**Kick-off: 1U rack console drawer**

Server-room staff need one screen and keyboard for a whole rack. They want it in a single rack unit, with the keyboard able to go back into the rack while the screen stays up for watching. We will build a console drawer: a 19-inch 1280 x 1024 screen and a full keyboard with number pad and touchpad, each on its own slides, with a 16-port keyboard-video-mouse switch built in. Volume is 2,000 a year.

**Fit**
- EIA-310 19-inch rack, 1U; the body passes a 450 mm opening. Front and rear posts stand 650 to 850 mm apart.
- The rack door closes 60 mm in front of the ears.
- 18 kg at most.
- Once the rear cables are unplugged, a technician takes it out from the front with a screwdriver.

**Connections**
- Rear: RJ45 for sixteen servers, network and power control; HDB-15, PS/2 and USB-A for a second console; DB-25 for a further switch; IEC C14 mains.
- Front: USB-A for a mouse, RJ-11 for firmware.

**Use**
- The screen stays at any angle it is set to, up to at least 110 degrees for a tall standing user.
- No action (unlocking, sliding, lifting the screen) takes more than 30 N.
- Users lean on the drawn-out keyboard: 100 N at its front edge, with no lasting bend.
- Both modules stay put in use. Shut, the drawer resists a 100 N tug.
- 20,000 openings.

**Power and surroundings**
- 100 to 240 V, 30 W at most, running all day in rooms of 0 to 40 °C. Dry indoor use.

**Our shop**
We are a sheet-metal fabricator. We will not have stamping dies made for this product, and assembly is by hand at benches with ordinary tools.

**Design reasoning**

**Sharing 44 mm between two drawers**

Height decides nearly everything. One unit gives me 43.65 mm, and a screen and a keyboard must pass each other inside it. The screen needs 21 mm: 1.5 of bezel, 11 of panel, 6 of controller on its back, 1.5 of air and 1 of back pan. That leaves about 22 mm for the keyboard, its slides, the frame's floor and the running gaps.

The 16 server jacks stacked two high are 25.3 mm tall, so the electronics cannot lie under the screen. They go in a box across the rear, from 492 to 646 mm behind the ears, and the two modules share the space in front.

The screen's slides stand upright on the side walls, 35 x 9.5 mm. I first want the keyboard's slides upright too, just inboard of them. They would start at 209 mm from the middle and reach in to 200.5, but the screen is 201.25 mm to each side and its hinge arms reach 204. So the keyboard's slides lie flat on the frame floors, 27 x 8.5 mm. From the bottom the stack is: floor to 2, slide to 10.5, top plate at 14, tallest keys at 15.5, screen carriage from 17, back of the screen at 42.

**How far each one comes out**

The screen travels 490 mm. A two-member slide 600 mm long would then keep only 110 mm engaged. A three-member slide keeps 350 mm between its outer and middle members, so I buy that. It puts the hinge axis 93 mm in front of the ears.

The keyboard travels 400 mm. That brings the rear edge of its button strip to 121 mm in front of the ears, about 6 mm clear of the knob on the screen's carriage. A two-member slide still has 228 mm engaged there.

Flat slides are weak in the direction in which hands press. 100 N at the grip's edge acts 460 mm in front of the fixed members: 46 N·m. I extend the tray's sides rearwards as two tails over the slides, each with an upright wall 18 mm high, doubled on its inner face by a welded 1 mm strip. Where the tail is no more than an angle, half of the 33 N·m left there gives about 100 MPa, with no help counted from the slide. In S355 that leaves no lasting bend.

**Holding the screen**

I estimate the screen at 4.3 kg with its centre 212 mm from the axis, so 9 N·m when flat. A hinge that held this by friction alone would need 9 + 9 = 18 N·m to lift, or 42 N at the release bar, 0.43 m out. That breaks the 30 N limit. Between the screen's side and its slide there are under 8 mm, too little for a gas strut.

I put a torsion spring in each hinge: 3 mm wire, 14.8 mm mean diameter, 11.3 turns, 1.56 N·m/rad. Wound 123 degrees with the screen shut, the pair gives 6.7 N·m. Friction holds the rest. Nested disc springs press with 2 x 726 = 1,450 N on two bronze washers: 1,450 x 0.15 x 6.55 mm x 2 = 2.85 N·m a hinge, 5.7 for both. The worst holding case is 4.7 N·m, at the 120-degree stop. Lifting is heaviest at about 20 degrees, where 2.9 N·m of weight is left: (2.9 + 5.7)/0.43 = 20 N. Bringing the screen back from the 120-degree stop takes (4.7 + 5.7)/0.43 = 24 N.

The discs and the nut turn with the bolt, through a keyed washer, so tilting cannot work the nut loose.

**Staying shut, staying out**

A single central latch would need a keeper, and nothing joins the frames at the front because the keyboard passes there. So two sprung bolts stand out of the screen's upper corners into plates on the frames. They catch by 2.8 mm. A release bar in the middle of the handle moves 10 mm and draws both in by 4 mm through cams of 22 degrees. I estimate 15 N at the finger.

With the screen shut, the keyboard needs no lock of its own. The tray's tails stand 0.5 mm behind the carriage's riser, so it cannot leave before the screen.

Right out, a pivoted latch across the carriage drops a hook in front of a block on each frame, catching by 4 mm. A knob in front of the right hinge cover lifts both hooks. Two sprung levers do the same for the keyboard against the ends of its slides' outer members.

**Cables that follow**

Loose loops would fall into the keyboard's path. Each harness is tied along a folding link of two cranked arms, 250 mm for the keyboard and 285 mm for the screen. The crank holds the bend at 20 mm radius, four times the thicker cable. The screen's cable then runs along the hinge axis, so that tilting only twists it.

**Heat and mains**

I budget 25 W from the mains, 14 of it in the panel. About 10 W stays in the box. Its outside is some 0.16 m², and with half of that blanked by neighbours, 10/(0.08 x 8) is about 16 K. I leave out the fan and give the box vents from the drawer bay to the rear aisle. The bought supply is rated at 40 W. The inlet's earth goes to a stud on bare metal.

**Making 2,000 a year without stamping dies**

Sheet pieces are laser cut and folded, which asks for one thickness each, bend reliefs and holes clear of the bends. Frames, rear brackets, carriage and tray are S355; most of the rest is DC01. Frames are 2 mm and coated after their guides and stop blocks are welded on; the tray is coated after the strips are welded to its tails. The box has 144 vents and a row of connector windows, so it is turret punched, in 1 mm galvanised steel that gives bare earthing lands where the paint is masked.

The curved, dimpled handle and front grip are moulded in ABS, which asks for 2 mm walls, draft and cored bosses. The release bar is acetal because its cams slide on steel pins. Button pads are moulded silicone; overlays are die cut. The mouse socket sits in the grip, and the firmware jack beside the screen's buttons. Slides, panel, keyboard, touchpad, supply, inlet and connectors are bought.

**Order of assembly**

Clinched nuts and standoffs go in first. The keyboard module is built on its slides, and the carriage on its own with latch and hinges. The welded frames come on from both sides and are screwed to the slides. The finished screen is screwed to the hinge arms, the box goes in from the rear, the cable links are screwed to it, and the lid closes. The rear brackets slide into their guides last.

**Check against the brief**

- Rack: met, with about 1 mm to spare in width, so the welded frames are gauged. 43.65 mm high, 449 mm wide behind the ears.
- Posts 650 to 850 mm apart: met. At 850 the rear brackets still have 94 mm in their guides.
- Door: met with the mouse unplugged. The grip stands 52 mm in front of the ears.
- Mass: 15.5 kg by estimate, 15.7 with the rear brackets; met, to be weighed.
- Removal from the front: met. The rear brackets stay in the rack.
- Connections: the connectors are all present. The main board's video and network signals are still to be laid out.
- Tilt: 120 degrees in free room. **Missed** under a full rack: the screen's top touches flush equipment at about 100 degrees, and equipment 40 mm proud at about 95. Reaching 110 would take some 65 mm more travel than the slide has, or 105 with the proud equipment. I ask the buyer: are 95 to 100 degrees enough there, or shall I work out slides of the same length with more travel, which would also bring the keyboard further out and load its tray harder?
- Holding any angle: met at a friction of 0.15. At 0.1 the hinges give 3.8 N·m and hold only to about 110 degrees, so friction is set at the nut and tested.
- Staying put: each module locks when right out. With the keyboard home and the screen out, only friction in its slides holds the keyboard; to be tested.
- 30 N: tilting 24 N at most, by sum; unlocking the shut screen about 15 N by estimate, until its springs' rates are worked out; all latches and sliding to be tested.
- 100 N on the keyboard: met by sum for the tray, to be tested with the load in the middle and at a corner, where one tail may take nearly all of it. With single walls, the 180 MPa in each tail under a middle load would become about 2 x 180 = 360 MPa in one, and S355 yields at 355, so each tail's upright wall is doubled with a welded 1 mm strip. That lifts the angle's section modulus from about 94 to 170 mm³ and leaves some 200 MPa, at the cost of 56 g and a check that the tray stays flat. I expect 5 to 6 mm of droop at the front edge. In front of the tray the 1 mm deck alone carries the grip: 5.4 N·m over its full width is about 80 MPa, but a corner load spreads over less, and DC01 can yield from 140. That, the frames' floors and the slides' rating must be worked out before release.
- 100 N tug: about 13 MPa in a bolt that takes it all; the whole path to be tested.
- 20,000 openings: to be tested. The torsion springs work at about 1,260 MPa before any allowance for curvature, and nearly 1,500 with it, so they come first: I must settle the wire's grade and work out its fatigue life before release, and if it falls short, use thicker wire or less torque. The screen's cable flexes at only four times its diameter, so it needs a type rated for that.
- Power: the supply takes 100 to 240 V, met. The 25 W is a budget against 30 W: panel, keyboard, touchpad and processor draw 16.1/0.88 = 18 W, and the rest of the main board is still to be added up. Temperature at 0 and 40 °C to be tested.

I accept some weak spots. There are no EMI gaskets, so the box's seams must be measured. Nothing is sealed against spills. Changing the keyboard means taking its module out of the frames. A hard push on the middle of the back pan can bring it onto the panel's controller. That last one I don't accept: it needs an insulating sheet between them or a stiffer pan, and neither is in the model yet.

I haven't put any slides with more travel into the model that follows. I won't release it until the buyer has answered on the tilt.

design.py (build123d, millimetres) builds the pieces and their assembly, and ends with product, the parts list, where each made piece names the folder of its shop programs. Its other words: bodies: what moves as one, the first standing still; joins: how the copies of a body hold; joints: a tree, each at 0 in the pose drawn; after: joints that move first; holds_by: the pair that keeps a setting, or hand, or load; stops: copies that meet at the end of a range; loops: pins that close a linkage; followers: pushed along until they touch; springs: their two ends; cables: drawn only; order: each copy with the way it comes from, and how far; show: about six seconds of the product at work; stands: false if it is held, hung or bolted down; mounted: what a wall, door or bench holds; comes_out: pulls right out; carries: the load of its use; yearly: how many are made in a year; spec: the ratings, loads, sizes and flows of such a product; tools: tool points with their payload. Part 1 of 3:

FILE: design.py
"""1U dual-rail LCD KVM console drawer: a screen and a keyboard, each on its own slides, before a 16-port switch."""
from math import acos, asin, atan, cos, degrees, hypot, radians, sin, sqrt, tan

from build123d import *


SIDES = (1, -1)  # right, left
THIN, SHEET, PLATE, THICK, FILM = 1, 1.5, 2, 3, 0.5  # steel gauges, and the overlays
WALL, DRAFT = 2, 1  # mouldings
M3, M3_CLEAR, DOWEL, PIVOT, CLINCH = 3, 3.4, 4.1, 4.2, 4.2  # holes: tapped or for a stud, clearance, for a shoulder that locates or turns, for a clinched part
SUNK, WIDE_POST, CABLE_HOLE = (3.2, 5.2), 5.4, 11  # hole and countersink of a flush screw; a wide standoff; a grommet, and a plug end first
ARCH_R = 680  # the arc of handle and grip

# Frame: the ears' face is y = 0. Rack 19 1U to EIA-310.
PANEL_W, PANEL_H, RACK_HOLES, RACK_PITCH = 482.6, 43.65, 465.1, 15.875
FRAME_X, DEPTH, FLOOR_X, BOX_FLOOR_X, FLOOR_Y, TOP_X, TOP_Y = 220.5, 646, 174, 150, 8, 209.5, 12
INSIDE_X, KEEL, NECK, EAR_X = FRAME_X - PLATE, 6, 4.5, 225  # the wall turns in to the floor by KEEL
GUIDE_Y, GUIDE_H, GUIDE_W = (278, DEPTH), 31, 4
REAR_L, REAR_OUT = 300, 200  # the rear brackets, for rack posts 650 to 850 apart
SPARE_HOLES = (57, 68, 233)
LOCK_Y, LOCK_Z, LOCK_PLAY, LOCK_SCREWS = (13, 29), (28, 37.2), 1, [(9, 23), (36, 23)]
STOP_X, STOP_Y, STOP_TOP, STOP_TAB = 205.8, (18, 40), 16, 14

# Ball slides: width and thickness, place, travel, ends of the members, screws
UPPER, LOWER, SLIDE_Z, SLIDE_X, COLLAR, RACE = (35, 9.5), (27, 8.5), 24, 188, 3.5, 7.4  # a member is RACE narrower than the one that it runs in
SCREEN_OUT, BOARD_OUT = 490, 400
UPPER_FIXED, UPPER_MIDDLE, UPPER_MOVING, WALL_SCREWS, UPPER_END, CARRIAGE_SCREWS = (44.5, 644.5), (46, 640), (311, 640), (79, 220), 641, (335, 368)
LOWER_FIXED, LOWER_MOVING, FLOOR_SCREWS, TRAY_SCREWS = (8, 640), (8, 636), (25, 235, 420, 610), (25, 190, 410, 520, 625)

# Keyboard module, at home
TRAY_Z, TRAY_X, TRAY_Y, DECK_Z, DECK_X = 2, 172, (2, 416), 14, 206
TRAY_EDGE, STEP_Z, LIP_TOP, FRONT_LIP = 200, PLATE + LOWER[1], 12, 145
TAIL_X, TAIL_Y, TAIL_TOP = 140, (419.5, 470, 636), 29  # y: the tails' walls begin, their floors end, they end
DECK_EDGE, DECK_REAR, WING_X = 203.3, 400, (144, 196)
GRIP_Y, GRIP_APEX, GRIP_H, GRIP_CUT, RECESS = 1, 60, 12, [(102, 52), (79, 40), (0, 42)], (110, (8, 34))
GRIP_SCREWS, GRIP_POSTS = [(s * 196, -6) for s in SIDES], [(s * 70, -12) for s in SIDES]
LEVER_AT, LEVER_X, LEVER_EDGE, LEVER_END, LEVER_Z = (160, 335), (154, 167), 201.3, 431, (STEP_Z + THIN + 0.6, 6.75)  # z: the middles of its two levels
NOSE_Y, LEVER_SPRING_Y = (395, LOWER_FIXED[0] + BOARD_OUT - 0.5), 426
CATCH_AT, CATCH_SIZE, CATCH_PEGS, LEVER_FREE = (188.5, 226), (14, 28), (2.5, 16), 0.36  # pegs: diameter and pitch; degrees past letting go, where the lever meets the deck's flange
DECK_POSTS = [*[(s * LEVER_AT[0], y) for s in SIDES for y in (20, 75, 235, LEVER_AT[1], 460)], (5, 45), (5, 390)]
KEYS_X, KEYS_Y, KEY_PITCH, ROW_PITCH = 169, 95, 18.7, 21
KEY_ROWS = [[1.25, 1, 1, 1, 1, 3, 1, 1, 1, 0.75, 1, 1, 1, 2, 1], [2.25, *[1] * 10, 0.75, *[1] * 5], [1.75, *[1] * 11, 2.25, 1, 1, 1],
            [1.5, *[1] * 12, 1.5, 1, 1, 1], [*[1] * 13, 2, 1, 1, 1], [*[15 / 17] * 17, 1, 1, 1]]
KEYBOARD_SCREWS = [(s * 140, y) for s in SIDES for y in (110, 205)]
PALM_X, PALM_Y, PAD_X, PAD_W, PAD_Y, PAD_KEYS_Y, SURROUND = 171, (-3, -31, 85), -48, 58, (41, 83), (21, 39), (76, 87, 16)  # surround: width, back, apex
STRIP_X, STRIP_Y, STRIP_W = 169, 259.5, 39
PORT_KEYS = [(-152 + 23 * i, STRIP_Y + j) for j in (8, -8) for i in range(8)]
SELECT_KEYS = [*PORT_KEYS, (68, STRIP_Y), (88, STRIP_Y)]
PORT_LAMPS = [(x + 10, y) for x, y in PORT_KEYS]
STATE_LAMPS = [(x, STRIP_Y - 4) for x in (108, 121, 134, 147)]
DIGITS, FILTER = (44, STRIP_Y, 17, 12), (21, 16)
SELECT_POSTS = [(x, STRIP_Y) for x in (-161, -96, -50, -4, 28, 100, 160)]
SELECT_BOARD = ((-166, 166), (STRIP_Y - 17, STRIP_Y + 43))
HUB_Y, HUB_X = STRIP_Y + 39, {"main": -60, "keyboard": -10, "touchpad": 50, "mouse": 120, "lamp": 150}  # its headers
USB_X, LAMP_X, LEAD_X, USB_Z = 143, 159, 152, 8
KEY_FOOT, KEY_HEIGHT = 1.95, 6.5  # of the silicone keys, over their boards; each hangs over a tact switch 1.5 high

# Carriage and hinges
HINGE_Y, HINGE_Z, OPEN, MOST_OPEN = 397, 30, 96, 120
CARRIAGE_Z, CARRIAGE_TOP, CARRIAGE_Y = 17, 42, (379, 417, 463)  # y: front lip, riser, rear edge
CARRIAGE_X = INSIDE_X - UPPER[1]
LEDGE_X, LEDGE_Y, REST = 200, 322, (60, 72)  # the carriage's ledges, and the hinge arms' feet that lie on them
SEAT = HINGE_Z - CARRIAGE_Z - PLATE  # hinge axis over the carriage's floor
BRACKET_X, BRACKET_W, BRACKET_L, BRACKET_SCREWS = 178.5, 44, 28, [(x, y) for x in (-10, 10) for y in (-9.4, 9.4)]
ARM_X, ARM_T, ARM_SCREWS, ARM_SCREW_Z = 201.5, 2.5, (32, 86), -6.7
BOLT_D, BOLT_FLATS, BOLT_SHANK, BOLT_L, BOLT_HEAD, WASHER_D = 8, 6.5, 50.3, 64.5, (15, 2), 18
DISCS, DISC_STACK = 6, 5.2  # three nested pairs in series: 1450 N over 1.1 of travel, on two bronze washers, gives about 2.8 N m a hinge
WIRE, COIL_R, COIL_PITCH, COILS, COIL_X, HOOK_L, HOOK_R, FOOT = 3, 7.4, 3.05, 12, 161, 13.5, 6, 12  # 3.3 N m each with the screen shut
PRELOAD = MOST_OPEN - OPEN + 3
BOLT_SPRING, LATCH_SPRING, BAR_SPRING = (7, 0.6, 24), (5.5, 0.5, 13), (3.6, 0.4, 35.4)  # across, wire, fitted length
COVER_X, COVER_TOP, COVER_SCREW = {1: (103, 194), -1: (-194, -142)}, 38.5, (176, 25.5)
LATCH_X, LATCH_Y, LATCH_Z, LATCH_BAR, LATCH_LIFT = 205.6, 440, 32, (422, 431), 4  # the rail latch's arms, pivots and crossbar, and its swing in degrees
HOOK_Y, HOOK_Z, LATCH_SPRING_AT = STOP_Y[0] + SCREEN_OUT - 1, STOP_TOP - 4, (123, 406)
THUMB_X, KNOB_X, KNOB_TAB = (108, 138), 130, 8
RISER_MID, RISER_GROMMET = CARRIAGE_Y[1] + PLATE / 2, (-110, 28)

# Screen module: origin on the hinge axis, y up the screen, z out of its face
FACE_Z, BACK_Z, BEZEL_X, SCREEN_Y, LIP_X, PAN_PLAY = 9, -12, 200, (23, 388.5), 189, 0.25
WINDOW, WINDOW_Y, LCD, LCD_SCREWS, LCD_SCREW_Z, LCD_LUG = (378, 302.5), 198, (396, 324, 11), (147, 247, 328), 1, 198.3
TONGUE_X, TONGUE_Y, BUTTON_Y = (-138, 100), -4, 11
CABLE_NOTCH = (RISER_GROMMET[0] - 6, RISER_GROMMET[0] + 24)
SCREEN_KEYS = [(x, BUTTON_Y) for x in (-86, -63, -40, -17, 14)]
JACK_AT, SWITCH_AT = (60, 13), (75, 9)
BUTTON_BOARD, BUTTON_LEADS, JACK_WINDOW = ((-106, 92), (1, 33)), [(-102, 27), (88, 27)], (*JACK_AT, 13, 14)
BUTTON_POSTS = [(x, BUTTON_Y) for x in (-100, -51.5, -1.5, 38, 86)]
HANDLE_X, HANDLE_Y, HANDLE_APEX, HANDLE_H, BAR_X, BAR_LEAN = 213.5, 389, 437, 20.5, 103, 30
HANDLE_SCREWS = [(0, 429.5), *[(s * x, y) for s in SIDES for x, y in ((82, 424.5), (204.5, 396.5))]]
CATCH_Y, CATCH_W, CATCH_TIP, STROKE, BAR_STROKE = HINGE_Y - sum(LOCK_Y) / 2, LOCK_Y[1] - LOCK_Y[0], INSIDE_X - 0.2, 4, 10
CATCH_Z, GUIDE_X, DRIVE_X, LUG, BAR_KEY = -2.6, 26, 94, ((18, 101), (360.5, HANDLE_Y + 1.5)), 6
LUG_FACE = CATCH_Z - THICK / 2 - 0.1  # where the release bar's lugs lie on the bolts

# Rear module
BOX_X, BOX_Y, BOX_TOP, LID_Y = 170, 492, 41, 464
BOX_SCREWS = [(s * 160, y) for s in SIDES for y in (505, 615)]
LID_SCREWS = [(s * 195, y) for s in SIDES for y in (474, 555, 636)]
VENT_D, VENT_PITCH, VENT_Z = 5, 6.5, 13
SIDE_VENTS, FRONT_VENTS, REAR_VENTS = (565, 8), (-20, 10), (177, 5)  # the first column, and how many
BOARD_T, MAIN_X, MAIN_Y, MAIN_Z = 1.6, (-153, 92), (512, 644), PLATE + 5
MAIN_POSTS = [*[(x, y) for x in (-146, -25, 85) for y in (519, 610)], (-88.5, 610)]
MAIN_IN, MAIN_SCREEN, MAIN_KEYS, PROCESSOR_AT = (70, 520), (-89, 520), (-126, 520), (5, 565)  # the main board's headers, and its hottest chip
BANKS, LAN_X, USB_PAIR_X, PS2_X, PORT_H, JACK_PITCH = (-120, -57), -15, 4, 22.5, 25.3, 14
DSUB_X, DSUBS = 61, [(6.3 + 15.88, 38.4, 47.04), (6.3, 16.3, 25)]  # DB-25 over HDB-15 to IEC 60807-3: height, shell, jack screws
JACK_COLUMNS = {**dict.fromkeys(BANKS, 4), LAN_X: 1}
SHELL_LEGS = {**{x: (1.6, [(JACK_PITCH * n / 2, y) for y in (-5, -25)]) for x, n in JACK_COLUMNS.items()}, USB_PAIR_X: (2.3, [(6.57, -10.27), (6.57, -15.95)]),
              PS2_X: (2.3, [(6.75, -5.5), (6.75, -13.5)]), DSUB_X: (3.2, [(pitch / 2, -8.54) for *_, pitch in DSUBS])}  # each connector's drill, and its right legs
SUPPLY_AT, SUPPLY_HOLES = (124, 552), (44.45, 95.25)  # 2 x 4 inch open frame
SUPPLY_POSTS = [(SUPPLY_AT[0] + i * SUPPLY_HOLES[0] / 2, SUPPLY_AT[1] + j * SUPPLY_HOLES[1] / 2) for i in SIDES for j in SIDES]
ROCKER_X, INLET_X, EARTH_X, REAR_Z = 104, 133, 158, 20.5
GROMMETS = [(MAIN_SCREEN[0], 30), (-148, 24)]
LINK_R, LINK_Y, LINK_TIES, LINK_SCREW_Z = 20, 482, (90, 35), 25  # the arms' crank keeps the harnesses' bend to LINK_R; ties: from the pivot, from the elbow
LOWER_PIVOT, UPPER_PIVOT = (-130, LINK_Y - 2 * LINK_R), (-105, LINK_Y - 2 * LINK_R)
LINK_L = {LOWER_PIVOT: 250, UPPER_PIVOT: 285}  # each link's arms; the keyboard's elbow hangs free between the tray's tails
STEP = PLATE + 0.1  # one turning layer under a shoulder screw or rivet

ALONG = {"X": (0, 90, 0), "Y": (90, 0, 0), "Z": (0, 0, 0)}
CUT, LOW, HIGH = Mode.SUBTRACT, (Align.CENTER, Align.CENTER, Align.MIN), (Align.CENTER, Align.CENTER, Align.MAX)


def span(middle, size):
    return middle - size / 2, middle + size / 2


def block(x, y, z, mode=Mode.ADD):
    """A box between two x, two y and two z."""
    with Locations((sum(x) / 2, sum(y) / 2, sum(z) / 2)):
        Box(*(abs(b - a) for a, b in (x, y, z)), mode=mode)


def rounds(axis, points, d, length=8, mode=CUT):
    """Holes, or pins, along an axis and centred on the points."""
    with Locations(*points):
        Cylinder(d / 2, length, rotation=ALONG[axis], mode=mode)


def sinks(points, d, across, turn=(0, 0, 0)):
    """Holes countersunk from below, or from where that is turned to; the points lie on that face."""
    with Locations(*[Location(point, turn) for point in points]):
        Cylinder(d / 2, 8, mode=CUT)
        Cone(across / 2, d / 2, (across - d) / 2, align=LOW, mode=CUT)


def plate(plane, corners, t):
    """Flat sheet with these corners, its middle on the plane."""
    with BuildSketch(plane) as outline:
        Polygon(*corners, align=None)
    extrude(outline.sketch, t / 2, both=True)


def swung(point, pivot, angle):
    """A point of a lever, turned about its pivot."""
    return Vector(pivot) + (Vector(point) - Vector(pivot)).rotate(Axis.Z, angle)


def at(points, z):
    return [(x, y, z) for x, y in points]


def fold(axis, points, t, ends, radius=None):
    """Sheet whose middle follows the points, bent about lines along an axis, from end to end."""
    plane = {"X": Plane.YZ.offset(min(ends)), "Y": Plane.XZ.offset(-max(ends)), "Z": Plane.XY.offset(min(ends))}[axis]
    points = [Vector(point) for point in points]
    lefts = [Vector(a.Y - b.Y, b.X - a.X).normalized() for a, b in zip(points, points[1:])]
    corners = [(point, (a + b) * (t / 2 / (1 + a.dot(b))), a.cross(b).Z) for point, a, b in zip(points, lefts[:1] + lefts, lefts + lefts[-1:])]
    with BuildSketch(plane) as section:
        Polygon(*[point - mitre for point, mitre, _ in corners], *[point + mitre for point, mitre, _ in corners[::-1]], align=None)
        for point, mitre, turn in corners[1:-1]:
            for s in SIDES:
                fillet(vertices().sort_by_distance(point + mitre * s)[0], (radius or t) + (t if s * turn < 0 else 0))
    extrude(section.sketch, abs(ends[1] - ends[0]), dir=plane.z_dir)


def arch_y(apex, x, radius=ARCH_R):
    return apex - radius + sqrt(radius**2 - x**2)


def arch(half, back, apex, inset=0):
    """The plan of a front moulding: straight behind, an arc in front."""
    half, back, radius = half - inset, back + inset, ARCH_R - inset
    corner = arch_y(apex - inset, half, radius)
    with BuildSketch() as plan:
        with BuildLine():
            Polyline((-half, corner), (-half, back), (half, back), (half, corner))
            ThreePointArc((half, corner), (0, apex - inset), (-half, corner))
        make_face()
    return plan.sketch


def cut_back(inset):
    """What the grip's middle stands back from its arc, for the fingers at the release bar."""
    (x0, y0), (x1, y1), (_, y2) = [(x, y - inset) for x, y in GRIP_CUT]
    with BuildSketch() as plan:
        with BuildLine():
            Polyline((-x1, y1), (x1 - 2 * x0, 2 * y0 - y1), (2 * x0 - x1, 2 * y0 - y1), (x1, y1))
            ThreePointArc((x1, y1), (0, y2), (-x1, y1))
        make_face()
    return plan.sketch


# ---------------------------------------------------------------- frame
def ear(y):
    """Rack 19 ear, its face at y."""
    with BuildSketch(Plane.XZ.offset(-y)) as outline:
        with Locations(((EAR_X + PANEL_W / 2) / 2, PANEL_H / 2)):
            RectangleRounded(PANEL_W / 2 - EAR_X, PANEL_H, 2)
        with Locations((RACK_HOLES / 2, PANEL_H / 2)), GridLocations(0, RACK_PITCH, 1, 3):
            SlotOverall(10, 7, mode=CUT)
    extrude(outline.sketch, -PLATE)


def make_frame(side):
    x, t = FRAME_X - PLATE / 2, PLATE
    with BuildPart() as frame:
        fold("Y", [(FLOOR_X, t / 2), (x - KEEL, t / 2), (x, t / 2 + KEEL), (x, PANEL_H / 2)], t, (FLOOR_Y, DEPTH))
        block((BOX_FLOOR_X, FLOOR_X), (BOX_Y, DEPTH), (0, t))
        fold("Y", [(x, PANEL_H / 2), (x, PANEL_H - t / 2), (TOP_X, PANEL_H - t / 2)], t, (TOP_Y, DEPTH))
        fold("Z", [(x, FLOOR_Y - t), (x, t / 2), (EAR_X + 2, t / 2)], t, (NECK, PANEL_H - NECK))  # the neck that turns out to the ear
        block(span(x, t), (FLOOR_Y - t, TOP_Y), (KEEL + 1.5 * t, PANEL_H - NECK))
        ear(0)
        rounds("X", [(x, y, SLIDE_Z) for y in WALL_SCREWS], 5.2)
        rounds("X", [(x, y, SLIDE_Z - 1) for y in SPARE_HOLES] + [(x, y, z) for y, z in LOCK_SCREWS], M3_CLEAR)
        sinks([(FRAME_X, UPPER_END, SLIDE_Z)], *SUNK, (0, -90, 0))
        sinks([(SLIDE_X, y, 0) for y in FLOOR_SCREWS] + at(BOX_SCREWS[:2], 0), *SUNK)
        block(span(STOP_X, THICK + 0.2), span(sum(STOP_Y) / 2, STOP_TAB + 0.2), (0, t), CUT)
    return frame.part if side > 0 else mirror(frame.part, Plane.YZ)


def make_stop_block():
    """The rail latch's hook climbs its back and drops before its front."""
    (front, back), (tab_front, tab_back) = STOP_Y, span(sum(STOP_Y) / 2, STOP_TAB)
    with BuildPart() as stop:
        plate(Plane.YZ, [(front, PLATE), (tab_front, PLATE), (tab_front, 0), (tab_back, 0), (tab_back, PLATE), (back, PLATE), (back, STOP_TOP - 2), (back - 5, STOP_TOP), (front, STOP_TOP)], THICK)
    return stop.part


def make_guide():
    """The channel that takes a rear rack bracket."""
    h, x = (GUIDE_H - THIN) / 2, GUIDE_W - THIN / 2
    with BuildPart() as guide:
        fold("Y", [(0, h), (x, h), (x, -h), (0, -h)], THIN, GUIDE_Y)
        rounds("X", [(x, GUIDE_Y[0] + 11, 0)], 3.5)
        rounds("X", [(x, GUIDE_Y[1] + 2, 0)], 22)
    return guide.part


def make_rear_bracket(side):
    """Screwed to the rack's rear post; the guide slides over it, so that it suits the rack's depth"""
    x, y = FRAME_X + (GUIDE_W - THIN) / 2, DEPTH + 0.8
    with BuildPart() as bracket:
        fold("Z", [(x, y - REAR_L), (x, y + PLATE / 2), (EAR_X + 2, y + PLATE / 2)], PLATE, span(SLIDE_Z, GUIDE_H - 2 * THIN - 0.6))
        ear(y)
        chamfer(bracket.edges().filter_by(Axis.X).group_by(Axis.Y)[0], 3)
    return bracket.part if side > 0 else mirror(bracket.part, Plane.YZ)


def make_lock_plate():
    y, z = (2 * PLATE, UPPER_FIXED[0] - 2), (10, PANEL_H - 2 * PLATE - 0.15)
    with BuildPart() as lock:
        with BuildSketch(Plane.YZ):
            with Locations((sum(y) / 2, sum(z) / 2)):
                RectangleRounded(y[1] - y[0], z[1] - z[0], 1)
            with Locations((sum(LOCK_Y) / 2, sum(LOCK_Z) / 2)):
                Rectangle(CATCH_W + 2 * LOCK_PLAY, LOCK_Z[1] - LOCK_Z[0], mode=CUT)
            with Locations(*LOCK_SCREWS):
                Circle(M3 / 2, mode=CUT)
        extrude(amount=THICK / 2, both=True)
    return lock.part


def make_member(slide, rank, ends, web, tapped, inside=None, travel=0):
    """A member of a bought slide, over its mounting face; rank 0 is the outer one."""
    width, t, way, tab = slide[0] - rank * RACE, slide[1], 1 if inside else -1, ends[1] - 4 * (rank - 1)
    with BuildPart() as member:
        block(span(0, width), ends, (web, t - 0.5 if inside else t - 3.5))
        if not rank:
            fillet(member.edges().filter_by(Axis.Y).group_by(Axis.Z)[0], 2.5)
        block(span(0, width - 3), ends, (web + way * 1.2, web + way * t), CUT)
        if rank:
            rounds("Y", [(s * (width / 2 + 1), sum(ends) / 2, t - 2.4) for s in SIDES], 3.1, ends[1] - ends[0])
            block((-7, -4.5), (tab - 3, tab), (web, web - (2.3 if inside else 3.6 if rank > 1 else 6)))  # stop tab
        if inside:
            rounds("Y", [(s * ((width - RACE) / 2 + 1), sum(ends) / 2, t - 2.4) for s in SIDES], 3, ends[1] - ends[0], Mode.ADD)
            home = inside[1] - 4 * rank  # stops for the tab of the member inside; the outer one's rear stop is the bumper for all
            block((-7, -4.5), (home + 0.5 * rank, home + 3), (web, web + 3.8 if rank else t - 0.5))
            block((-7, -4.5), (home - travel - 3, ends[0] if rank else home - travel - 6), (web, web + 3.8))
        for y, d in tapped.items():
            rounds("Z", [(0, y, web + way * COLLAR / 2)], d + 2, COLLAR, Mode.ADD)
            rounds("Z", [(0, y, web)], d)
    return member.part

# ---------------------------------------------------------------- keyboard module
def make_tray():
    """Its tails stiffen the flat slides when it stands right out, and meet the carriage, so that the keyboard can't pass the screen."""
    x, wall, low, high = TRAY_X - THIN / 2, TRAY_EDGE - THIN / 2, TRAY_Z + THIN / 2, STEP_Z + THIN / 2
    front, rib = TRAY_Y[0] + THIN / 2, TAIL_X + THIN / 2
    with BuildPart() as tray:
        fold("Y", [(-TRAY_EDGE, high), (-x, high), (-x, low), (x, low), (x, high), (TRAY_EDGE, high)], THIN, (TRAY_Y[0], TAIL_Y[1]))
        block(span(0, 2 * TAIL_X + 6), (TRAY_Y[1], TAIL_Y[1]), span(low, THIN), CUT)
        block(span(0, 2 * FRONT_LIP + 4), (TRAY_Y[0], front + 3), span(low, THIN), CUT)
        fold("X", [(front + 4, low), (front, low), (front, LIP_TOP)], THIN, span(0, 2 * FRONT_LIP))
        for s in SIDES:
            block((s * (wall - 3), s * TRAY_EDGE), (TAIL_Y[0] - 2, TAIL_Y[1]), span(high, THIN), CUT)
            fold("Y", [(s * (TRAY_X + 3), high), (s * wall, high), (s * wall, TAIL_TOP)], THIN, TAIL_Y[::2])
            fold("Y", [(s * (rib + 4), low), (s * rib, low), (s * rib, LIP_TOP)], THIN, TAIL_Y[:2])
            block(span(s * x, 2), (NOSE_Y[0] - 1, NOSE_Y[1] + 0.5), span(LEVER_Z[1], 1.6), CUT)
        rounds("Z", at(DECK_POSTS + KEYBOARD_SCREWS, low) + [(s * SLIDE_X, y, high) for s in SIDES for y in TRAY_SCREWS], M3_CLEAR)
        rounds("Z", [(HUB_X["main"] + s * 4, DECK_REAR - 30, low) for s in SIDES], M3_CLEAR)  # for the harness's tie
        rounds("X", [(s * rib, LEVER_SPRING_Y, LEVER_Z[1]) for s in SIDES], M3)
    return tray.part


def make_tail_strip():
    """Doubles the upright wall of a tail, above its bend, for a push at one corner of the keyboard."""
    with BuildPart() as strip:
        block(span(0, THIN), (TAIL_Y[0] + 1, TAIL_Y[2] - 1), (STEP_Z + 2 * THIN, TAIL_TOP))
    return strip.part


LEVER_REACH = (LEVER_X[1] - LEVER_AT[0], LEVER_END - LEVER_AT[1])
LEVER_LOCK = degrees(asin((TRAY_X - THIN - LEVER_AT[0]) / hypot(*LEVER_REACH)) - atan(LEVER_REACH[0] / LEVER_REACH[1]))  # until its end meets the tray's web


def make_catch_lever(side):
    """Its nose rides along the slide's outer member and, with the keyboard right out, drops before that member's square end"""
    (inner, outer), (high, low), y = LEVER_X, LEVER_Z, LEVER_AT[1]
    left, right, (front, back) = CATCH_AT[0] - CATCH_SIZE[0] + 1, LEVER_EDGE, span(CATCH_AT[1], CATCH_SIZE[1] + 6)
    with BuildPart() as lever:
        plate(Plane.XY.offset(high), [(left, front), (right, front), (right, back), (left + 10, back + 14), (left + 10, y), (outer, y + 12), (inner, y + 12),
                                      (inner, y - 8), (left, y - 30)], THIN)
        fold("X", [(y + 10, high), (y + 30, high), (y + 30 + high - low, low), (LEVER_END, low)], THIN, LEVER_X)
        block((outer, SLIDE_X - LOWER[0] / 2), NOSE_Y, span(low, THIN))
        block((inner - 4, inner), span(LEVER_SPRING_Y, 4), span(low, THIN))  # for the spring
        rounds("Z", [(*LEVER_AT, high)], WIDE_POST + 0.2)
        rounds("Z", [(CATCH_AT[0], CATCH_AT[1] + s * CATCH_PEGS[1] / 2, high) for s in SIDES], CATCH_PEGS[0] + 0.1)
    return lever.part if side > 0 else mirror(lever.part, Plane.YZ)


CATCH_H = 2.8


def make_catch_knob():
    """Keyboard release catch, its ribbed face on z = 0."""
    with BuildPart() as knob:
        with BuildSketch():
            RectangleRounded(*CATCH_SIZE, 1.5)
        extrude(amount=CATCH_H, taper=DRAFT)
        with GridLocations(2.6, 0, 4, 1):
            Box(1.3, CATCH_SIZE[1] - 5, 0.6, align=LOW, mode=CUT)
        with Locations((0, 0, CATCH_H)), GridLocations(0, CATCH_PEGS[1], 1, 2):
            Cylinder(CATCH_PEGS[0] / 2, THIN - 0.1, align=LOW)
    return knob.part


def make_deck():
    x, z = DECK_EDGE - THIN / 2, DECK_Z - THIN / 2
    (left, right), (front, back) = span(CATCH_AT[0], CATCH_SIZE[0]), span(CATCH_AT[1], CATCH_SIZE[1])
    catch = (swung((left, front), LEVER_AT, -LEVER_LOCK).X - 0.5, swung((right, front), LEVER_AT, LEVER_FREE).X + 0.5), (front - 2, back + 1)
    with BuildPart() as deck:
        with BuildSketch(Plane.XY.offset(DECK_Z)):
            add(arch(DECK_X, -GRIP_Y - 2, GRIP_APEX, 0.5) - cut_back(0.5), rotation=180)
            Rectangle(2 * x - 6, DECK_REAR, align=(Align.CENTER, Align.MIN))
            with Locations((LOWER_PIVOT[0], DECK_REAR)):  # tongue for the cable link
                Rectangle(2 * (WING_X[0] + LOWER_PIVOT[0]), 2 * (LOWER_PIVOT[1] + 10 - DECK_REAR))
            with Locations((0, KEYS_Y + 3 * ROW_PITCH)):
                RectangleRounded(2 * KEYS_X + 1, 6 * ROW_PITCH + 1, 2, mode=CUT)
            with Locations((PAD_X, (PAD_KEYS_Y[0] + PAD_Y[1]) / 2)):
                RectangleRounded(PAD_W + 5, PAD_Y[1] - PAD_KEYS_Y[0] + 3, 0.5, mode=CUT)
            with Locations(DIGITS[:2]):
                RectangleRounded(*DIGITS[2:], 0.5, mode=CUT)
        extrude(amount=-THIN)
        for s in SIDES:  # stiffening flanges, and wings that box in the tray's tails
            fold("Y", [(s * (WING_X[1] - 1), z), (s * x, z), (s * x, TRAY_Z + THIN)], THIN, (GRIP_Y + 4, TRAY_Y[1]))
            block([s * edge for edge in WING_X], (DECK_REAR, TAIL_Y[1]), span(z, THIN))
            block([s * edge for edge in catch[0]], catch[1], span(z, THIN), CUT)
        rounds("Z", at(DECK_POSTS + [LOWER_PIVOT], z), WIDE_POST)
        rounds("Z", at(SELECT_POSTS + GRIP_POSTS, z), CLINCH)
        rounds("Z", at(SELECT_KEYS, z), 7.6)
        rounds("Z", at(PORT_LAMPS + STATE_LAMPS + GRIP_SCREWS, z), M3_CLEAR)
    return deck.part


def slope(start, end, inset=0):
    """Cuts away all above the line through two (y, z), lowered by inset."""
    way = Vector(0, end[0] - start[0], end[1] - start[1]).normalized()
    split(bisect_by=Plane((0, *start), (1, 0, 0), (0, -way.Z, way.Y)).offset(-inset), keep=Keep.BOTTOM)


def dimples(apex, first, last, rows, top, skip=(0, 0)):
    """Staggered rows of dimples in both wings, fanned between the rim and the sloping edge top(y)."""
    spots = []
    for row in range(rows):
        for k in range(int((last - first) / 4.7)):
            x = first + 4.7 * (k + row % 2 / 2)
            z = 2.6 + (top(arch_y(apex, x)) - 5) * row / (rows - 1)
            r = ARCH_R - z * tan(radians(DRAFT)) + 1
            spots += [(s * x, arch_y(apex + r - ARCH_R, x, r), z) for s in SIDES if not skip[0] < s * x < skip[1]]
    with Locations(*spots):
        Sphere(1.5, rotation=(0, 0, 90), mode=CUT)


def line(start, end):
    return lambda y: min(start[1], start[1] + (end[1] - start[1]) * (y - start[0]) / (end[0] - start[0]))


def bosses(points, z, d=5.6, pilot=2.4):
    """Posts that hang from a moulding's wall, cored for a thread-forming screw."""
    with Locations(*at(points, z[0])):
        Cone(d / 2, d / 2 + 0.2, z[1] - z[0], align=LOW)
        if pilot:
            Cone(pilot / 2 + 0.05, pilot / 2 - 0.1, z[1] - z[0] - 1, align=LOW, mode=CUT)


GRIP_SLOPE, HANDLE_SLOPE, BAR_SLOPE = ((22, GRIP_H), (52, 9.8)), ((398, HANDLE_H), (431, 14.5)), ((425, HANDLE_H), (HANDLE_APEX, 13))


def grip_body(inset):
    with BuildPart() as body:
        extrude(arch(DECK_X, -GRIP_Y, GRIP_APEX, inset), GRIP_H - inset, (0, 0, 1), taper=DRAFT)
        loft([cut_back(inset), Pos(0, 0, GRIP_H) * cut_back(inset + 0.4)], mode=CUT)
        with BuildSketch(Plane.XY.offset(WALL - inset)), Locations((0, sum(RECESS[1]) / 2)):  # finger recess, before the rack's face
            RectangleRounded(RECESS[0] + 2 * inset, RECESS[1][1] - RECESS[1][0] + 2 * inset, 4 + inset)
        extrude(amount=GRIP_H, taper=-DRAFT, mode=CUT)
        slope(*GRIP_SLOPE, inset)
    return body.part


def make_grip():
    """Front grip, open side on z = 0 and front toward +y."""
    screws, posts = ([(x, -y) for x, y in points] for points in (GRIP_SCREWS, GRIP_POSTS))
    z = DECK_Z - THIN - USB_Z
    with BuildPart() as grip:
        add(grip_body(0))
        add(grip_body(WALL), mode=CUT)
        bosses(screws, (0, GRIP_H - 1))
        bosses(posts, (4, GRIP_H - 1), 11, 0)
        with Locations(*at(posts, 4 + WALL)):
            Cone(3.5, 3.7, GRIP_H, align=LOW, mode=CUT)
        rounds("Z", at(posts, 4), M3_CLEAR)
        dimples(GRIP_APEX, 108, DECK_X - 3, 3, line(*GRIP_SLOPE), (USB_X - 13, LAMP_X + 5))
        block(span(USB_X - 0.2, 14.2), span(arch_y(GRIP_APEX, USB_X), 10), span(z, 5.9), CUT)
        rounds("Y", [(LAMP_X, arch_y(GRIP_APEX, LAMP_X), z)], 3.1)
        block(span(LEAD_X, 8), span(-GRIP_Y, 6), (0, 3), CUT)
    return grip.part


def make_palm_rest():
    front, apex, back = PALM_Y
    with BuildPart() as rest:
        with BuildSketch():
            with BuildLine():
                Polyline((PALM_X, front), (PALM_X, back), (-PALM_X, back), (-PALM_X, front))
                ThreePointArc((-PALM_X, front), (0, apex), (PALM_X, front))
            make_face()
            add(pad_outline(SURROUND[0] + 0.6, SURROUND[1], SURROUND[2] - 0.3), mode=CUT)
            fillet(vertices(), 3)
        extrude(amount=THIN)
    return rest.part


def pad_outline(width, back, apex):
    """Touchpad and buttons: straight sides and a bowed front."""
    left, right = span(PAD_X, width)
    with BuildSketch() as outline:
        with BuildLine():
            Polyline((right, apex + 8), (right, back), (left, back), (left, apex + 8))
            ThreePointArc((left, apex + 8), (PAD_X, apex), (right, apex + 8))
        make_face()
    return outline.sketch


def make_select_overlay():
    with BuildPart() as overlay:
        with BuildSketch():
            with Locations((0, STRIP_Y)):
                RectangleRounded(2 * STRIP_X, STRIP_W, 2)
            with Locations(DIGITS[:2]):
                RectangleRounded(FILTER[0] + 0.4, FILTER[1] + 0.4, 1.2, mode=CUT)
        extrude(amount=FILM)
        rounds("Z", at(SELECT_KEYS, 0), 7.6)
        rounds("Z", at(PORT_LAMPS + STATE_LAMPS, 0), 3)
    return overlay.part


def make_digit_filter():
    with BuildPart() as window:
        with BuildSketch():
            RectangleRounded(*FILTER, 1)
        extrude(amount=FILM)
    return window.part


def make_keypad(keys, d, gap, x, width, lamps, posts):
    """Translucent silicone keypad on its board. Each key hangs over its switch in a skirt 0.5 thick, with its shoulder under the sheet;
    a bell over each lamp spreads its light, and a post brings it up to the overlay's face."""
    r, h = d / 2, KEY_HEIGHT
    key = [(0, KEY_FOOT), (2, KEY_FOOT), (2.4, 2.4), (r + 0.6, 2.4), (r + 3, 0), (r + 3.4, 0), (r + 3.4, 1), (r + 2.75, 1), (r + 1, 2.75), (r + 1, gap), (r, gap),
           (r, h - 0.4), (r - 0.6, h), (0, h)]
    pipe = [(0, 3), (1.4, 3), (1.9, 0), (2.6, 0), (2.6, 1.2), (2.1, gap - 0.5), (1.5, gap - 0.2), (1.4, gap + THIN + FILM), (0, gap + THIN + FILM)]
    with BuildPart() as keypad:
        block(x, span(keys[-1][1], width), (0, 1))
        for points, corners, foot in [(keys, key, d + 6.4), (lamps, pipe, 4.6)][:1 + bool(lamps)]:
            with BuildSketch(Plane.XZ, mode=Mode.PRIVATE) as section:
                Polygon(*corners, align=None)
            shape = revolve(section.sketch, Axis.Z, mode=Mode.PRIVATE)
            rounds("Z", at(points, 0), foot, 2)
            with Locations(*points):
                add(shape)
        rounds("Z", at(posts, 0), 4.6, 2)
    return keypad.part


def make_select_keypad():
    return make_keypad(SELECT_KEYS, 7, 4, (-165, 152), 31, PORT_LAMPS + STATE_LAMPS, SELECT_POSTS[:-1]) - Pos(*DIGITS[:2]) * Box(DIGITS[2] + 4, DIGITS[3] + 4, 8)


def make_screen_keypad():
    return make_keypad(SCREEN_KEYS, 9, 3.5, (-95, 23), 17, [], BUTTON_POSTS[1:3])


def make_board(x, y, posts, window=None):
    with BuildPart() as board:
        block(x, y, (0, BOARD_T))
        rounds("Z", at(posts, 0), 3.2)
        if window:
            with BuildSketch(), Locations(window[:2]):
                RectangleRounded(*window[2:], 1)
            extrude(amount=BOARD_T, mode=CUT)
    return board.part


def make_select_board():
    return make_board(*SELECT_BOARD, SELECT_POSTS)


def make_button_board():
    return make_board(*BUTTON_BOARD, BUTTON_POSTS, JACK_WINDOW)


def make_main_board():
    with BuildPart() as board:
        add(make_board(MAIN_X, MAIN_Y, MAIN_POSTS))
        for middle, (d, legs) in SHELL_LEGS.items():
            rounds("Z", [(middle + s * x, DEPTH + y, 0) for s in SIDES for x, y in legs], d)
    return board.part


# ---------------------------------------------------------------- carriage and hinges
def latch_drop(y):
    """The height of the pressed latch's underside, where it passes y."""
    a = radians(LATCH_LIFT)
    return SLIDE_Z + (LATCH_Z - SLIDE_Z) / cos(a) - (LATCH_Y - y) * tan(a)


def make_carriage():
    t, (front, riser, rear) = PLATE, CARRIAGE_Y
    low, high, x = CARRIAGE_Z + t / 2, CARRIAGE_TOP - t / 2, CARRIAGE_X - t / 2
    with BuildPart() as carriage:
        fold("X", [(front + 4, low), (riser + t / 2, low), (riser + t / 2, high), (rear, high)], t, span(0, 2 * (ARM_X + ARM_T)))
        fold("Y", [(-x, 35), (-x, low), (x, low), (x, 35)], t, (LEDGE_Y, riser - 2 * t))
        block((-LEDGE_X, LEDGE_X), (LEDGE_Y, front + 4), span(low, t), CUT)
        fold("Y", [(-x, 18), (-x, high), (x, high), (x, 18)], t, (riser + 3 * t, rear))
        for s in SIDES:  # lips for the hinge covers
            fold("X", [(front + t / 2, COVER_SCREW[1] + 4.5), (front + t / 2, low), (front + 5, low)], t, (s * 150, s * 194))
        rounds("Y", [(s * COVER_SCREW[0], front, COVER_SCREW[1]) for s in SIDES], CLINCH)
        rounds("X", [(s * x, y, SLIDE_Z) for s in SIDES for y in (*CARRIAGE_SCREWS, LATCH_Y)], DOWEL)
        sinks([(s * BRACKET_X + i, HINGE_Y + j, CARRIAGE_Z) for s in SIDES for i, j in BRACKET_SCREWS], *SUNK)
        rounds("Z", [(*UPPER_PIVOT, high)], WIDE_POST)
        rounds("Z", [(*LATCH_SPRING_AT, low)], M3)
        rounds("Y", [(RISER_GROMMET[0], riser, RISER_GROMMET[1])], CABLE_HOLE)
        block((THUMB_X[0] - 1, THUMB_X[1] + 1), span(riser, 4), (latch_drop(riser), LATCH_Z + t), CUT)  # this window stops the latch both ways
    return carriage.part


def make_hinge_bracket():
    """U-bracket, its origin on the hinge axis."""
    x, t, r = (BRACKET_W - PLATE) / 2, PLATE, WASHER_D / 2
    with BuildPart() as bracket:
        fold("Y", [(-x, r + 1), (-x, t / 2 - SEAT), (x, t / 2 - SEAT), (x, r + 1)], t, span(0, BRACKET_L))
        with BuildSketch(Plane.YZ):
            Circle(r)
            Polygon((-BRACKET_L / 2, -SEAT), (BRACKET_L / 2, -SEAT), (BRACKET_L / 2, 3 * t - SEAT), (7, 5), (-7, 5), (-BRACKET_L / 2, 3 * t - SEAT), align=None)
        extrude(amount=BRACKET_W, both=True, mode=Mode.INTERSECT)
        rounds("X", [(0, 0, 0)], BOLT_D + 0.2, 2 * BRACKET_W)
        rounds("Z", at(BRACKET_SCREWS, -SEAT), CLINCH)
    return bracket.part


def bolt_section(play=0):
    """The hinge bolt's shank, with its two flats."""
    with BuildSketch() as section:
        Circle((BOLT_D + play) / 2)
        Rectangle(2 * BOLT_D, BOLT_FLATS + play, mode=Mode.INTERSECT)
    return section.sketch


def make_hinge_arm():
    """Shut, its foot lies on the carriage's ledge; wide open, its back lies on the carriage's upper bend."""
    a, r, front, end = radians(MOST_OPEN), 2 * PLATE, FACE_Z - 1, ARM_SCREWS[1] + 7
    back = r - (CARRIAGE_Y[1] + r - HINGE_Y) * sin(a) - (CARRIAGE_TOP - r - HINGE_Z) * cos(a)
    with BuildPart() as arm:
        with BuildSketch(Plane.YZ):
            Circle(SEAT - 1)
            Polygon((0, front), (2, -9), (16, back), (end, back), (end, front), (REST[1] + 4, front), (REST[1], SEAT), (REST[0], SEAT), (REST[0] - 4, front), align=None)
            add(bolt_section(0.1), rotation=90, mode=CUT)
        extrude(amount=ARM_T / 2, both=True)
        rounds("X", [(0, HOOK_L, 0)], WIRE + 0.3)
        rounds("X", [(0, y, ARM_SCREW_Z) for y in ARM_SCREWS], DOWEL)
    return arm.part


def make_nut_bar():
    """Takes the arm's screws behind the bezel's flange"""
    with BuildPart() as bar:
        with BuildSketch(Plane.YZ):
            with Locations((sum(ARM_SCREWS) / 2, ARM_SCREW_Z)):
                RectangleRounded(ARM_SCREWS[1] - ARM_SCREWS[0] + 10, 6, 1)
            with Locations(*[(y, ARM_SCREW_Z) for y in ARM_SCREWS]):
                Circle(M3 / 2, mode=CUT)
        extrude(amount=THICK / 2, both=True)
    return bar.part


def make_hinge_bolt():
    """Its flats key it to the arm and the keyed washer; its end is M6."""
    with BuildPart() as bolt:
        Cylinder(BOLT_HEAD[0] / 2, BOLT_HEAD[1], align=LOW)
        extrude(bolt_section(), -BOLT_SHANK)
        Cylinder(3, BOLT_L, align=HIGH)
    return bolt.part


def make_keyed_washer():
    """Turns with bolt, disc springs and nut, so that only the bronze washers rub. The bolt's shoulder ends well inside it"""
    with BuildPart() as washer:
        with BuildSketch():
            Circle(WASHER_D / 2)
            add(bolt_section(0.1), mode=CUT)
        extrude(amount=THICK)
    return washer.part


def make_ring(outer, bore, length):
    with BuildPart() as ring:
        with BuildSketch():
            Circle(outer / 2)
            Circle(bore / 2, mode=CUT)
        extrude(amount=length)
    return ring.part


SLEEVE = (10, BOLT_D + 0.4, BRACKET_W - 2 * PLATE - 0.1)


def make_sleeve():
    return make_ring(*SLEEVE)


FOOT_TURN, HOOK_TURN = -89.5, 180 - OPEN - degrees(acos(COIL_R / HOOK_L))  # where the legs leave the coil, in degrees from +y toward +z
HOOK_RUN, WOUND = sqrt(HOOK_L**2 - COIL_R**2), 360 * (COILS - 1) + HOOK_TURN - FOOT_TURN


def on_coil(turn, x, along=0):
    a = radians(turn)
    return Vector(x, COIL_R * cos(a) - along * sin(a), COIL_R * sin(a) + along * cos(a))


COIL_END = COIL_X + COIL_PITCH * WOUND / 360
FOOT_TIP, HOOK_TIP = on_coil(FOOT_TURN, COIL_X, -FOOT), on_coil(HOOK_TURN, ARM_X + ARM_T + 2, HOOK_RUN)

def make_torsion_spring(side):
    """Wound tighter as the screen shuts: one leg stands on the bracket's floor, the other is hooked through the arm."""
    with BuildPart() as spring:
        with Locations(((COIL_X + COIL_END) / 2, 0, 0)):
            Cylinder(COIL_R + WIRE / 2 + 0.02, COIL_END - COIL_X + WIRE + 0.04, rotation=ALONG["X"])
            Cylinder(COIL_R - WIRE / 2 - 0.02, 50, rotation=ALONG["X"], mode=CUT)
        for path in (Wire([Edge.make_line(on_coil(FOOT_TURN, COIL_X), FOOT_TIP)]), hook_path()):
            with BuildSketch(Plane(path @ 0, z_dir=path % 0)):
                Circle(WIRE / 2)
            sweep(path=path)
    return spring.part if side > 0 else mirror(spring.part, Plane.YZ)


def hook_path():
    with BuildLine() as path:
        FilletPolyline(on_coil(HOOK_TURN, COIL_END), on_coil(HOOK_TURN, COIL_END, HOOK_RUN), HOOK_TIP, radius=HOOK_R)
    return path.wire()


def make_hinge_cover(side):
    y, z = CARRIAGE_Y[0] - THIN / 2, COVER_TOP - THIN / 2
    with BuildPart() as cover:
        fold("X", [(y, CARRIAGE_Z + 0.5), (y, z), (y + 8, z)], THIN, COVER_X[side])
        rounds("Y", [(side * COVER_SCREW[0], y, COVER_SCREW[1])], M3_CLEAR)
        if side > 0:
            block(span(KNOB_X, KNOB_TAB + 2), span(y, 2), (latch_drop(y) - 1, LATCH_Z + PLATE + 0.5), CUT)
    return cover.part


def make_latch():
    """Holds the screen right out, on both sides: its hooks drop before the stop blocks. The knob lifts them, or with the screen shut
    the pad behind it; after the first push they ride on the blocks, and the thumb can let go"""
    t, z, (front, back), low, high = PLATE, LATCH_Z + PLATE / 2, LATCH_BAR, STOP_TOP + 2, LATCH_Z - 2.5
    with BuildPart() as latch:
        fold("Y", [(-LATCH_X, SLIDE_Z), (-LATCH_X, z), (LATCH_X, z), (LATCH_X, SLIDE_Z)], t, LATCH_BAR)
        fold("X", [(front, z), (back + 3.5, z), (back + 3.5, z - 8)], t, (-60, WING_X[1]))  # stiffener
        for s in SIDES:
            plate(Plane.YZ.offset(s * LATCH_X), [(front, low), (HOOK_Y - 22, low), (HOOK_Y - 8, HOOK_Z), (HOOK_Y, HOOK_Z), (HOOK_Y, SLIDE_Z), (LATCH_Y + 8, high), (front, high)], t)
        rounds("X", [(s * LATCH_X, LATCH_Y, SLIDE_Z) for s in SIDES], 6.2)
        block(THUMB_X, (CARRIAGE_Y[0] + 2, front), span(z, t))
        block(span(KNOB_X, KNOB_TAB), (CARRIAGE_Y[0] - THIN - 1.7, front), span(z, t))
    return latch.part


def make_knob():
    with BuildPart() as knob:
        with BuildSketch():
            RectangleRounded(20, 7, 1)
        extrude(amount=2.4, taper=8)
        Box(KNOB_TAB + 0.2, PLATE + 0.2, 1.5, align=LOW, mode=CUT)
    return knob.part


# ---------------------------------------------------------------- screen module
def make_bezel():
    t, (bottom, top) = SHEET, SCREEN_Y
    z, x, back = FACE_Z - t / 2, BEZEL_X - t / 2, BACK_Z + THIN + 0.5
    with BuildPart() as bezel:
        fold("Y", [(-x, back), (-x, z), (x, z), (x, back)], t, (bottom + 3 * t, top))
        for ends, y in (((-BEZEL_X + 3 * t, TONGUE_X[0] - 2), bottom), (TONGUE_X, TONGUE_Y), ((TONGUE_X[1] + 2, BEZEL_X - 3 * t), bottom)):
            fold("X", [(y + t / 2, back), (y + t / 2, z), (bottom + 5 * t, z)], t, ends)
        block(span(0, 2 * BEZEL_X - 6 * t), (top, top + 4), span(z, t))
        with BuildSketch(Plane.XY.offset(FACE_Z)):
            add(arch(HANDLE_X, top + 1.5, HANDLE_APEX, 0.5))
        extrude(amount=-t)
        block(span(0, WINDOW[0]), span(WINDOW_Y, WINDOW[1]), span(z, t), CUT)
        strip_holes(z)
        rounds("Z", at(BUTTON_POSTS, z), CLINCH)
        rounds("Z", [(s * GUIDE_X, CATCH_Y, z) for s in SIDES], WIDE_POST)
        rounds("Z", at(HANDLE_SCREWS, z), M3_CLEAR)
        side_holes(x, DOWEL)
        block(CABLE_NOTCH, span(TONGUE_Y, 4), (back, FACE_Z / 2), CUT)
        block(span(0, 2 * BEZEL_X), span(CATCH_Y, CATCH_W + 0.4), span(CATCH_Z, THICK + 0.4), CUT)
    return bezel.part


def side_holes(x, arm_hole):
    for ys, z, d in ((ARM_SCREWS, ARM_SCREW_Z, arm_hole), (LCD_SCREWS, LCD_SCREW_Z, M3_CLEAR)):
        rounds("X", [(s * x, y, z) for s in SIDES for y in ys], d)


def strip_holes(z):
    rounds("Z", at(SCREEN_KEYS, z), 9.6)
    block(span(JACK_AT[0], 12.4), span(JACK_AT[1], 13.4), span(z, 2), CUT)
    block(span(SWITCH_AT[0], 6), span(SWITCH_AT[1], 3), span(z, 2), CUT)


def make_screen_overlay():
    with BuildPart() as overlay:
        block(TONGUE_X, (TONGUE_Y + 5, SCREEN_Y[0] - 1), (0, FILM))
        strip_holes(0)
    return overlay.part


def make_back_pan():
    """Slides over the bezel from below; its lips wrap the face."""
    t, (bottom, top) = THIN, SCREEN_Y
    x, back, lip = BEZEL_X + PAN_PLAY + t / 2, BACK_Z + t / 2, FACE_Z + PAN_PLAY + t / 2
    with BuildPart() as pan:
        fold("Y", [(-LIP_X, lip), (-x, lip), (-x, back), (x, back), (x, lip), (LIP_X, lip)], t, SCREEN_Y)
        block(TONGUE_X, (TONGUE_Y + SHEET, bottom), span(back, t))
        for s in SIDES:
            block((s * LIP_X, s * (BEZEL_X - 2.5 * t)), (top, top + 9), span(lip, t))
        side_holes(x, 4.5)
        block(CABLE_NOTCH, (TONGUE_Y, 12), span(back, t), CUT)
        rounds("Z", [(CABLE_NOTCH[1] + 60, y, back) for y in (3, 10)], M3_CLEAR)  # for the harness's tie
        block(span(0, 2 * x + 2), (CATCH_Y - CATCH_W / 2 - 0.5, top), span(CATCH_Z, THICK + 1), CUT)
    return pan.part


def make_catch():
    """Lock bolt: square to the lock plate in front, bevelled behind so that it snaps in."""
    y, heel = CATCH_W / 2, BOLT_SPRING[2] / 2
    with BuildPart() as catch:
        with BuildSketch():
            Polygon((heel, -y), (CATCH_TIP - STROKE, -y), (CATCH_TIP, 1.5 * STROKE - y), (CATCH_TIP, y), (heel, y), align=None)
            with Locations((heel, 0)):  # for the spring
                Rectangle(14, 4.6)
            with Locations((GUIDE_X + STROKE / 2, 0)):
                SlotCenterToCenter(STROKE, PIVOT, mode=CUT)
            with Locations((DRIVE_X, 0)):
                Circle(M3 / 2, mode=CUT)
        extrude(amount=THICK / 2, both=True)
    return catch.part


def bar_room(grow, floor):
    """The V-shaped gap in the handle's middle, above its shelf."""
    lean = radians(BAR_LEAN)
    x, z = BAR_X + grow / cos(lean), 40
    with BuildPart() as room:
        with BuildSketch(Plane.XZ.offset(-HANDLE_APEX - 10)):
            Polygon(*[(s * (x + (h - WALL) * tan(lean)), h) for s, h in ((-1, floor), (1, floor), (1, z), (-1, z))], align=None)
        extrude(amount=90)
    return room.part


def handle_body(inset):
    with BuildPart() as body:
        extrude(arch(HANDLE_X, HANDLE_Y, HANDLE_APEX, inset), HANDLE_H - inset, taper=DRAFT)
        slope(*HANDLE_SLOPE, inset)
        add(bar_room(inset, WALL - inset), mode=CUT)
    return body.part


def make_handle():
    """Two dimpled wings and the shelf between them, open side on z = 0."""
    with BuildPart() as handle:
        add(handle_body(0))
        add(handle_body(WALL), mode=CUT)
        bosses(HANDLE_SCREWS[2::2], (0, HANDLE_H - 1))
        with BuildSketch(Plane.XY.offset(WALL)):
            with Locations(HANDLE_SCREWS[0]):  # this boss guides the bar and seats its spring
                RectangleRounded(BAR_KEY, BAR_KEY, 0.8)
            with Locations(*HANDLE_SCREWS[1::2]):
                Circle(3.1)
        extrude(amount=6, taper=DRAFT)
        rounds("Z", at([HANDLE_SCREWS[0], *HANDLE_SCREWS[1::2]], WALL), 2.4, 14)
        dimples(HANDLE_APEX, 117, HANDLE_X - 3, 5, line(*HANDLE_SLOPE))
    return handle.part


def bar_body(inset):
    with BuildPart() as body:
        extrude(arch(HANDLE_X, HANDLE_Y, HANDLE_APEX, inset), HANDLE_H - inset, taper=DRAFT)
        slope(*BAR_SLOPE, inset)
        loft([Pos(0, 0, z) * arch(76, HANDLE_Y + 7, HANDLE_APEX - 23, -inset - grow) for z, grow in ((8 - inset, 0), (HANDLE_H + 1, 0.4))], mode=CUT)  # finger pocket
        with BuildSketch(Plane.XZ.offset(-HANDLE_Y - 15 + inset)):  # the lip is lowered before it
            Polygon(*[(s * (x + inset), z - inset) for s, x, z in ((-1, 74, 15), (1, 74, 15), (1, 84, 25), (-1, 84, 25))], align=None)
        extrude(amount=-40, mode=CUT)
    return body.part


LUG_Z = FACE_Z - SHEET - LUG_FACE


def make_release_bar():
    """Pulled forward, its cams draw both lock bolts in; the bolts can snap in without it. Two guide screws and a boss of the handle keep it square."""
    floor, rest, pulled, boss = WALL + 0.2, CATCH_Y, CATCH_Y - BAR_STROKE, HANDLE_SCREWS[0][1]
    with BuildPart() as bar:
        add(bar_body(0))
        add(bar_body(WALL), mode=CUT)
        for s in SIDES:  # ribs beside the spring and beside the boss
            block((s * 2, s * 3.5), (HANDLE_Y + 7, boss - BAR_STROKE - 4), (floor, 7))
            with BuildSketch(Plane.XY.offset(floor)), Locations((s * (BAR_KEY / 2 + 0.95), boss - 4)):
                Rectangle(1.5, BAR_STROKE + 11)
            extrude(amount=11.5, taper=-0.5)
        add(bar_room(-0.6, floor), mode=Mode.INTERSECT)
        with BuildSketch(Plane.XY.offset(LUG_Z)):
            with Locations(tuple(sum(ends) / 2 for ends in LUG)):
                Rectangle(*[b - a for a, b in LUG])
            with BuildSketch(mode=CUT):
                Polygon((DRIVE_X, rest), (DRIVE_X - STROKE, rest), (DRIVE_X - STROKE, pulled), align=None)
                offset(amount=2)
            with Locations((GUIDE_X, (rest + pulled) / 2)):
                SlotCenterToCenter(BAR_STROKE, PIVOT, rotation=90, mode=CUT)
            mirror(about=Plane.YZ)
        extrude(amount=WALL)
    return bar.part


# ---------------------------------------------------------------- rear module
PORT_Z = MAIN_Z + BOARD_T
PORT_WINDOWS = [*[(x, JACK_PITCH * n + 3) for x, n in JACK_COLUMNS.items()], (USB_PAIR_X, 14), (PS2_X, 14)]
JACK_SCREWS = [(DSUB_X + s * pitch / 2, PORT_Z + z) for z, _, pitch in DSUBS for s in SIDES]


def vents(first, columns):
    return [(first + i * VENT_PITCH, VENT_Z + j * VENT_PITCH) for i in range(columns) for j in range(4)]
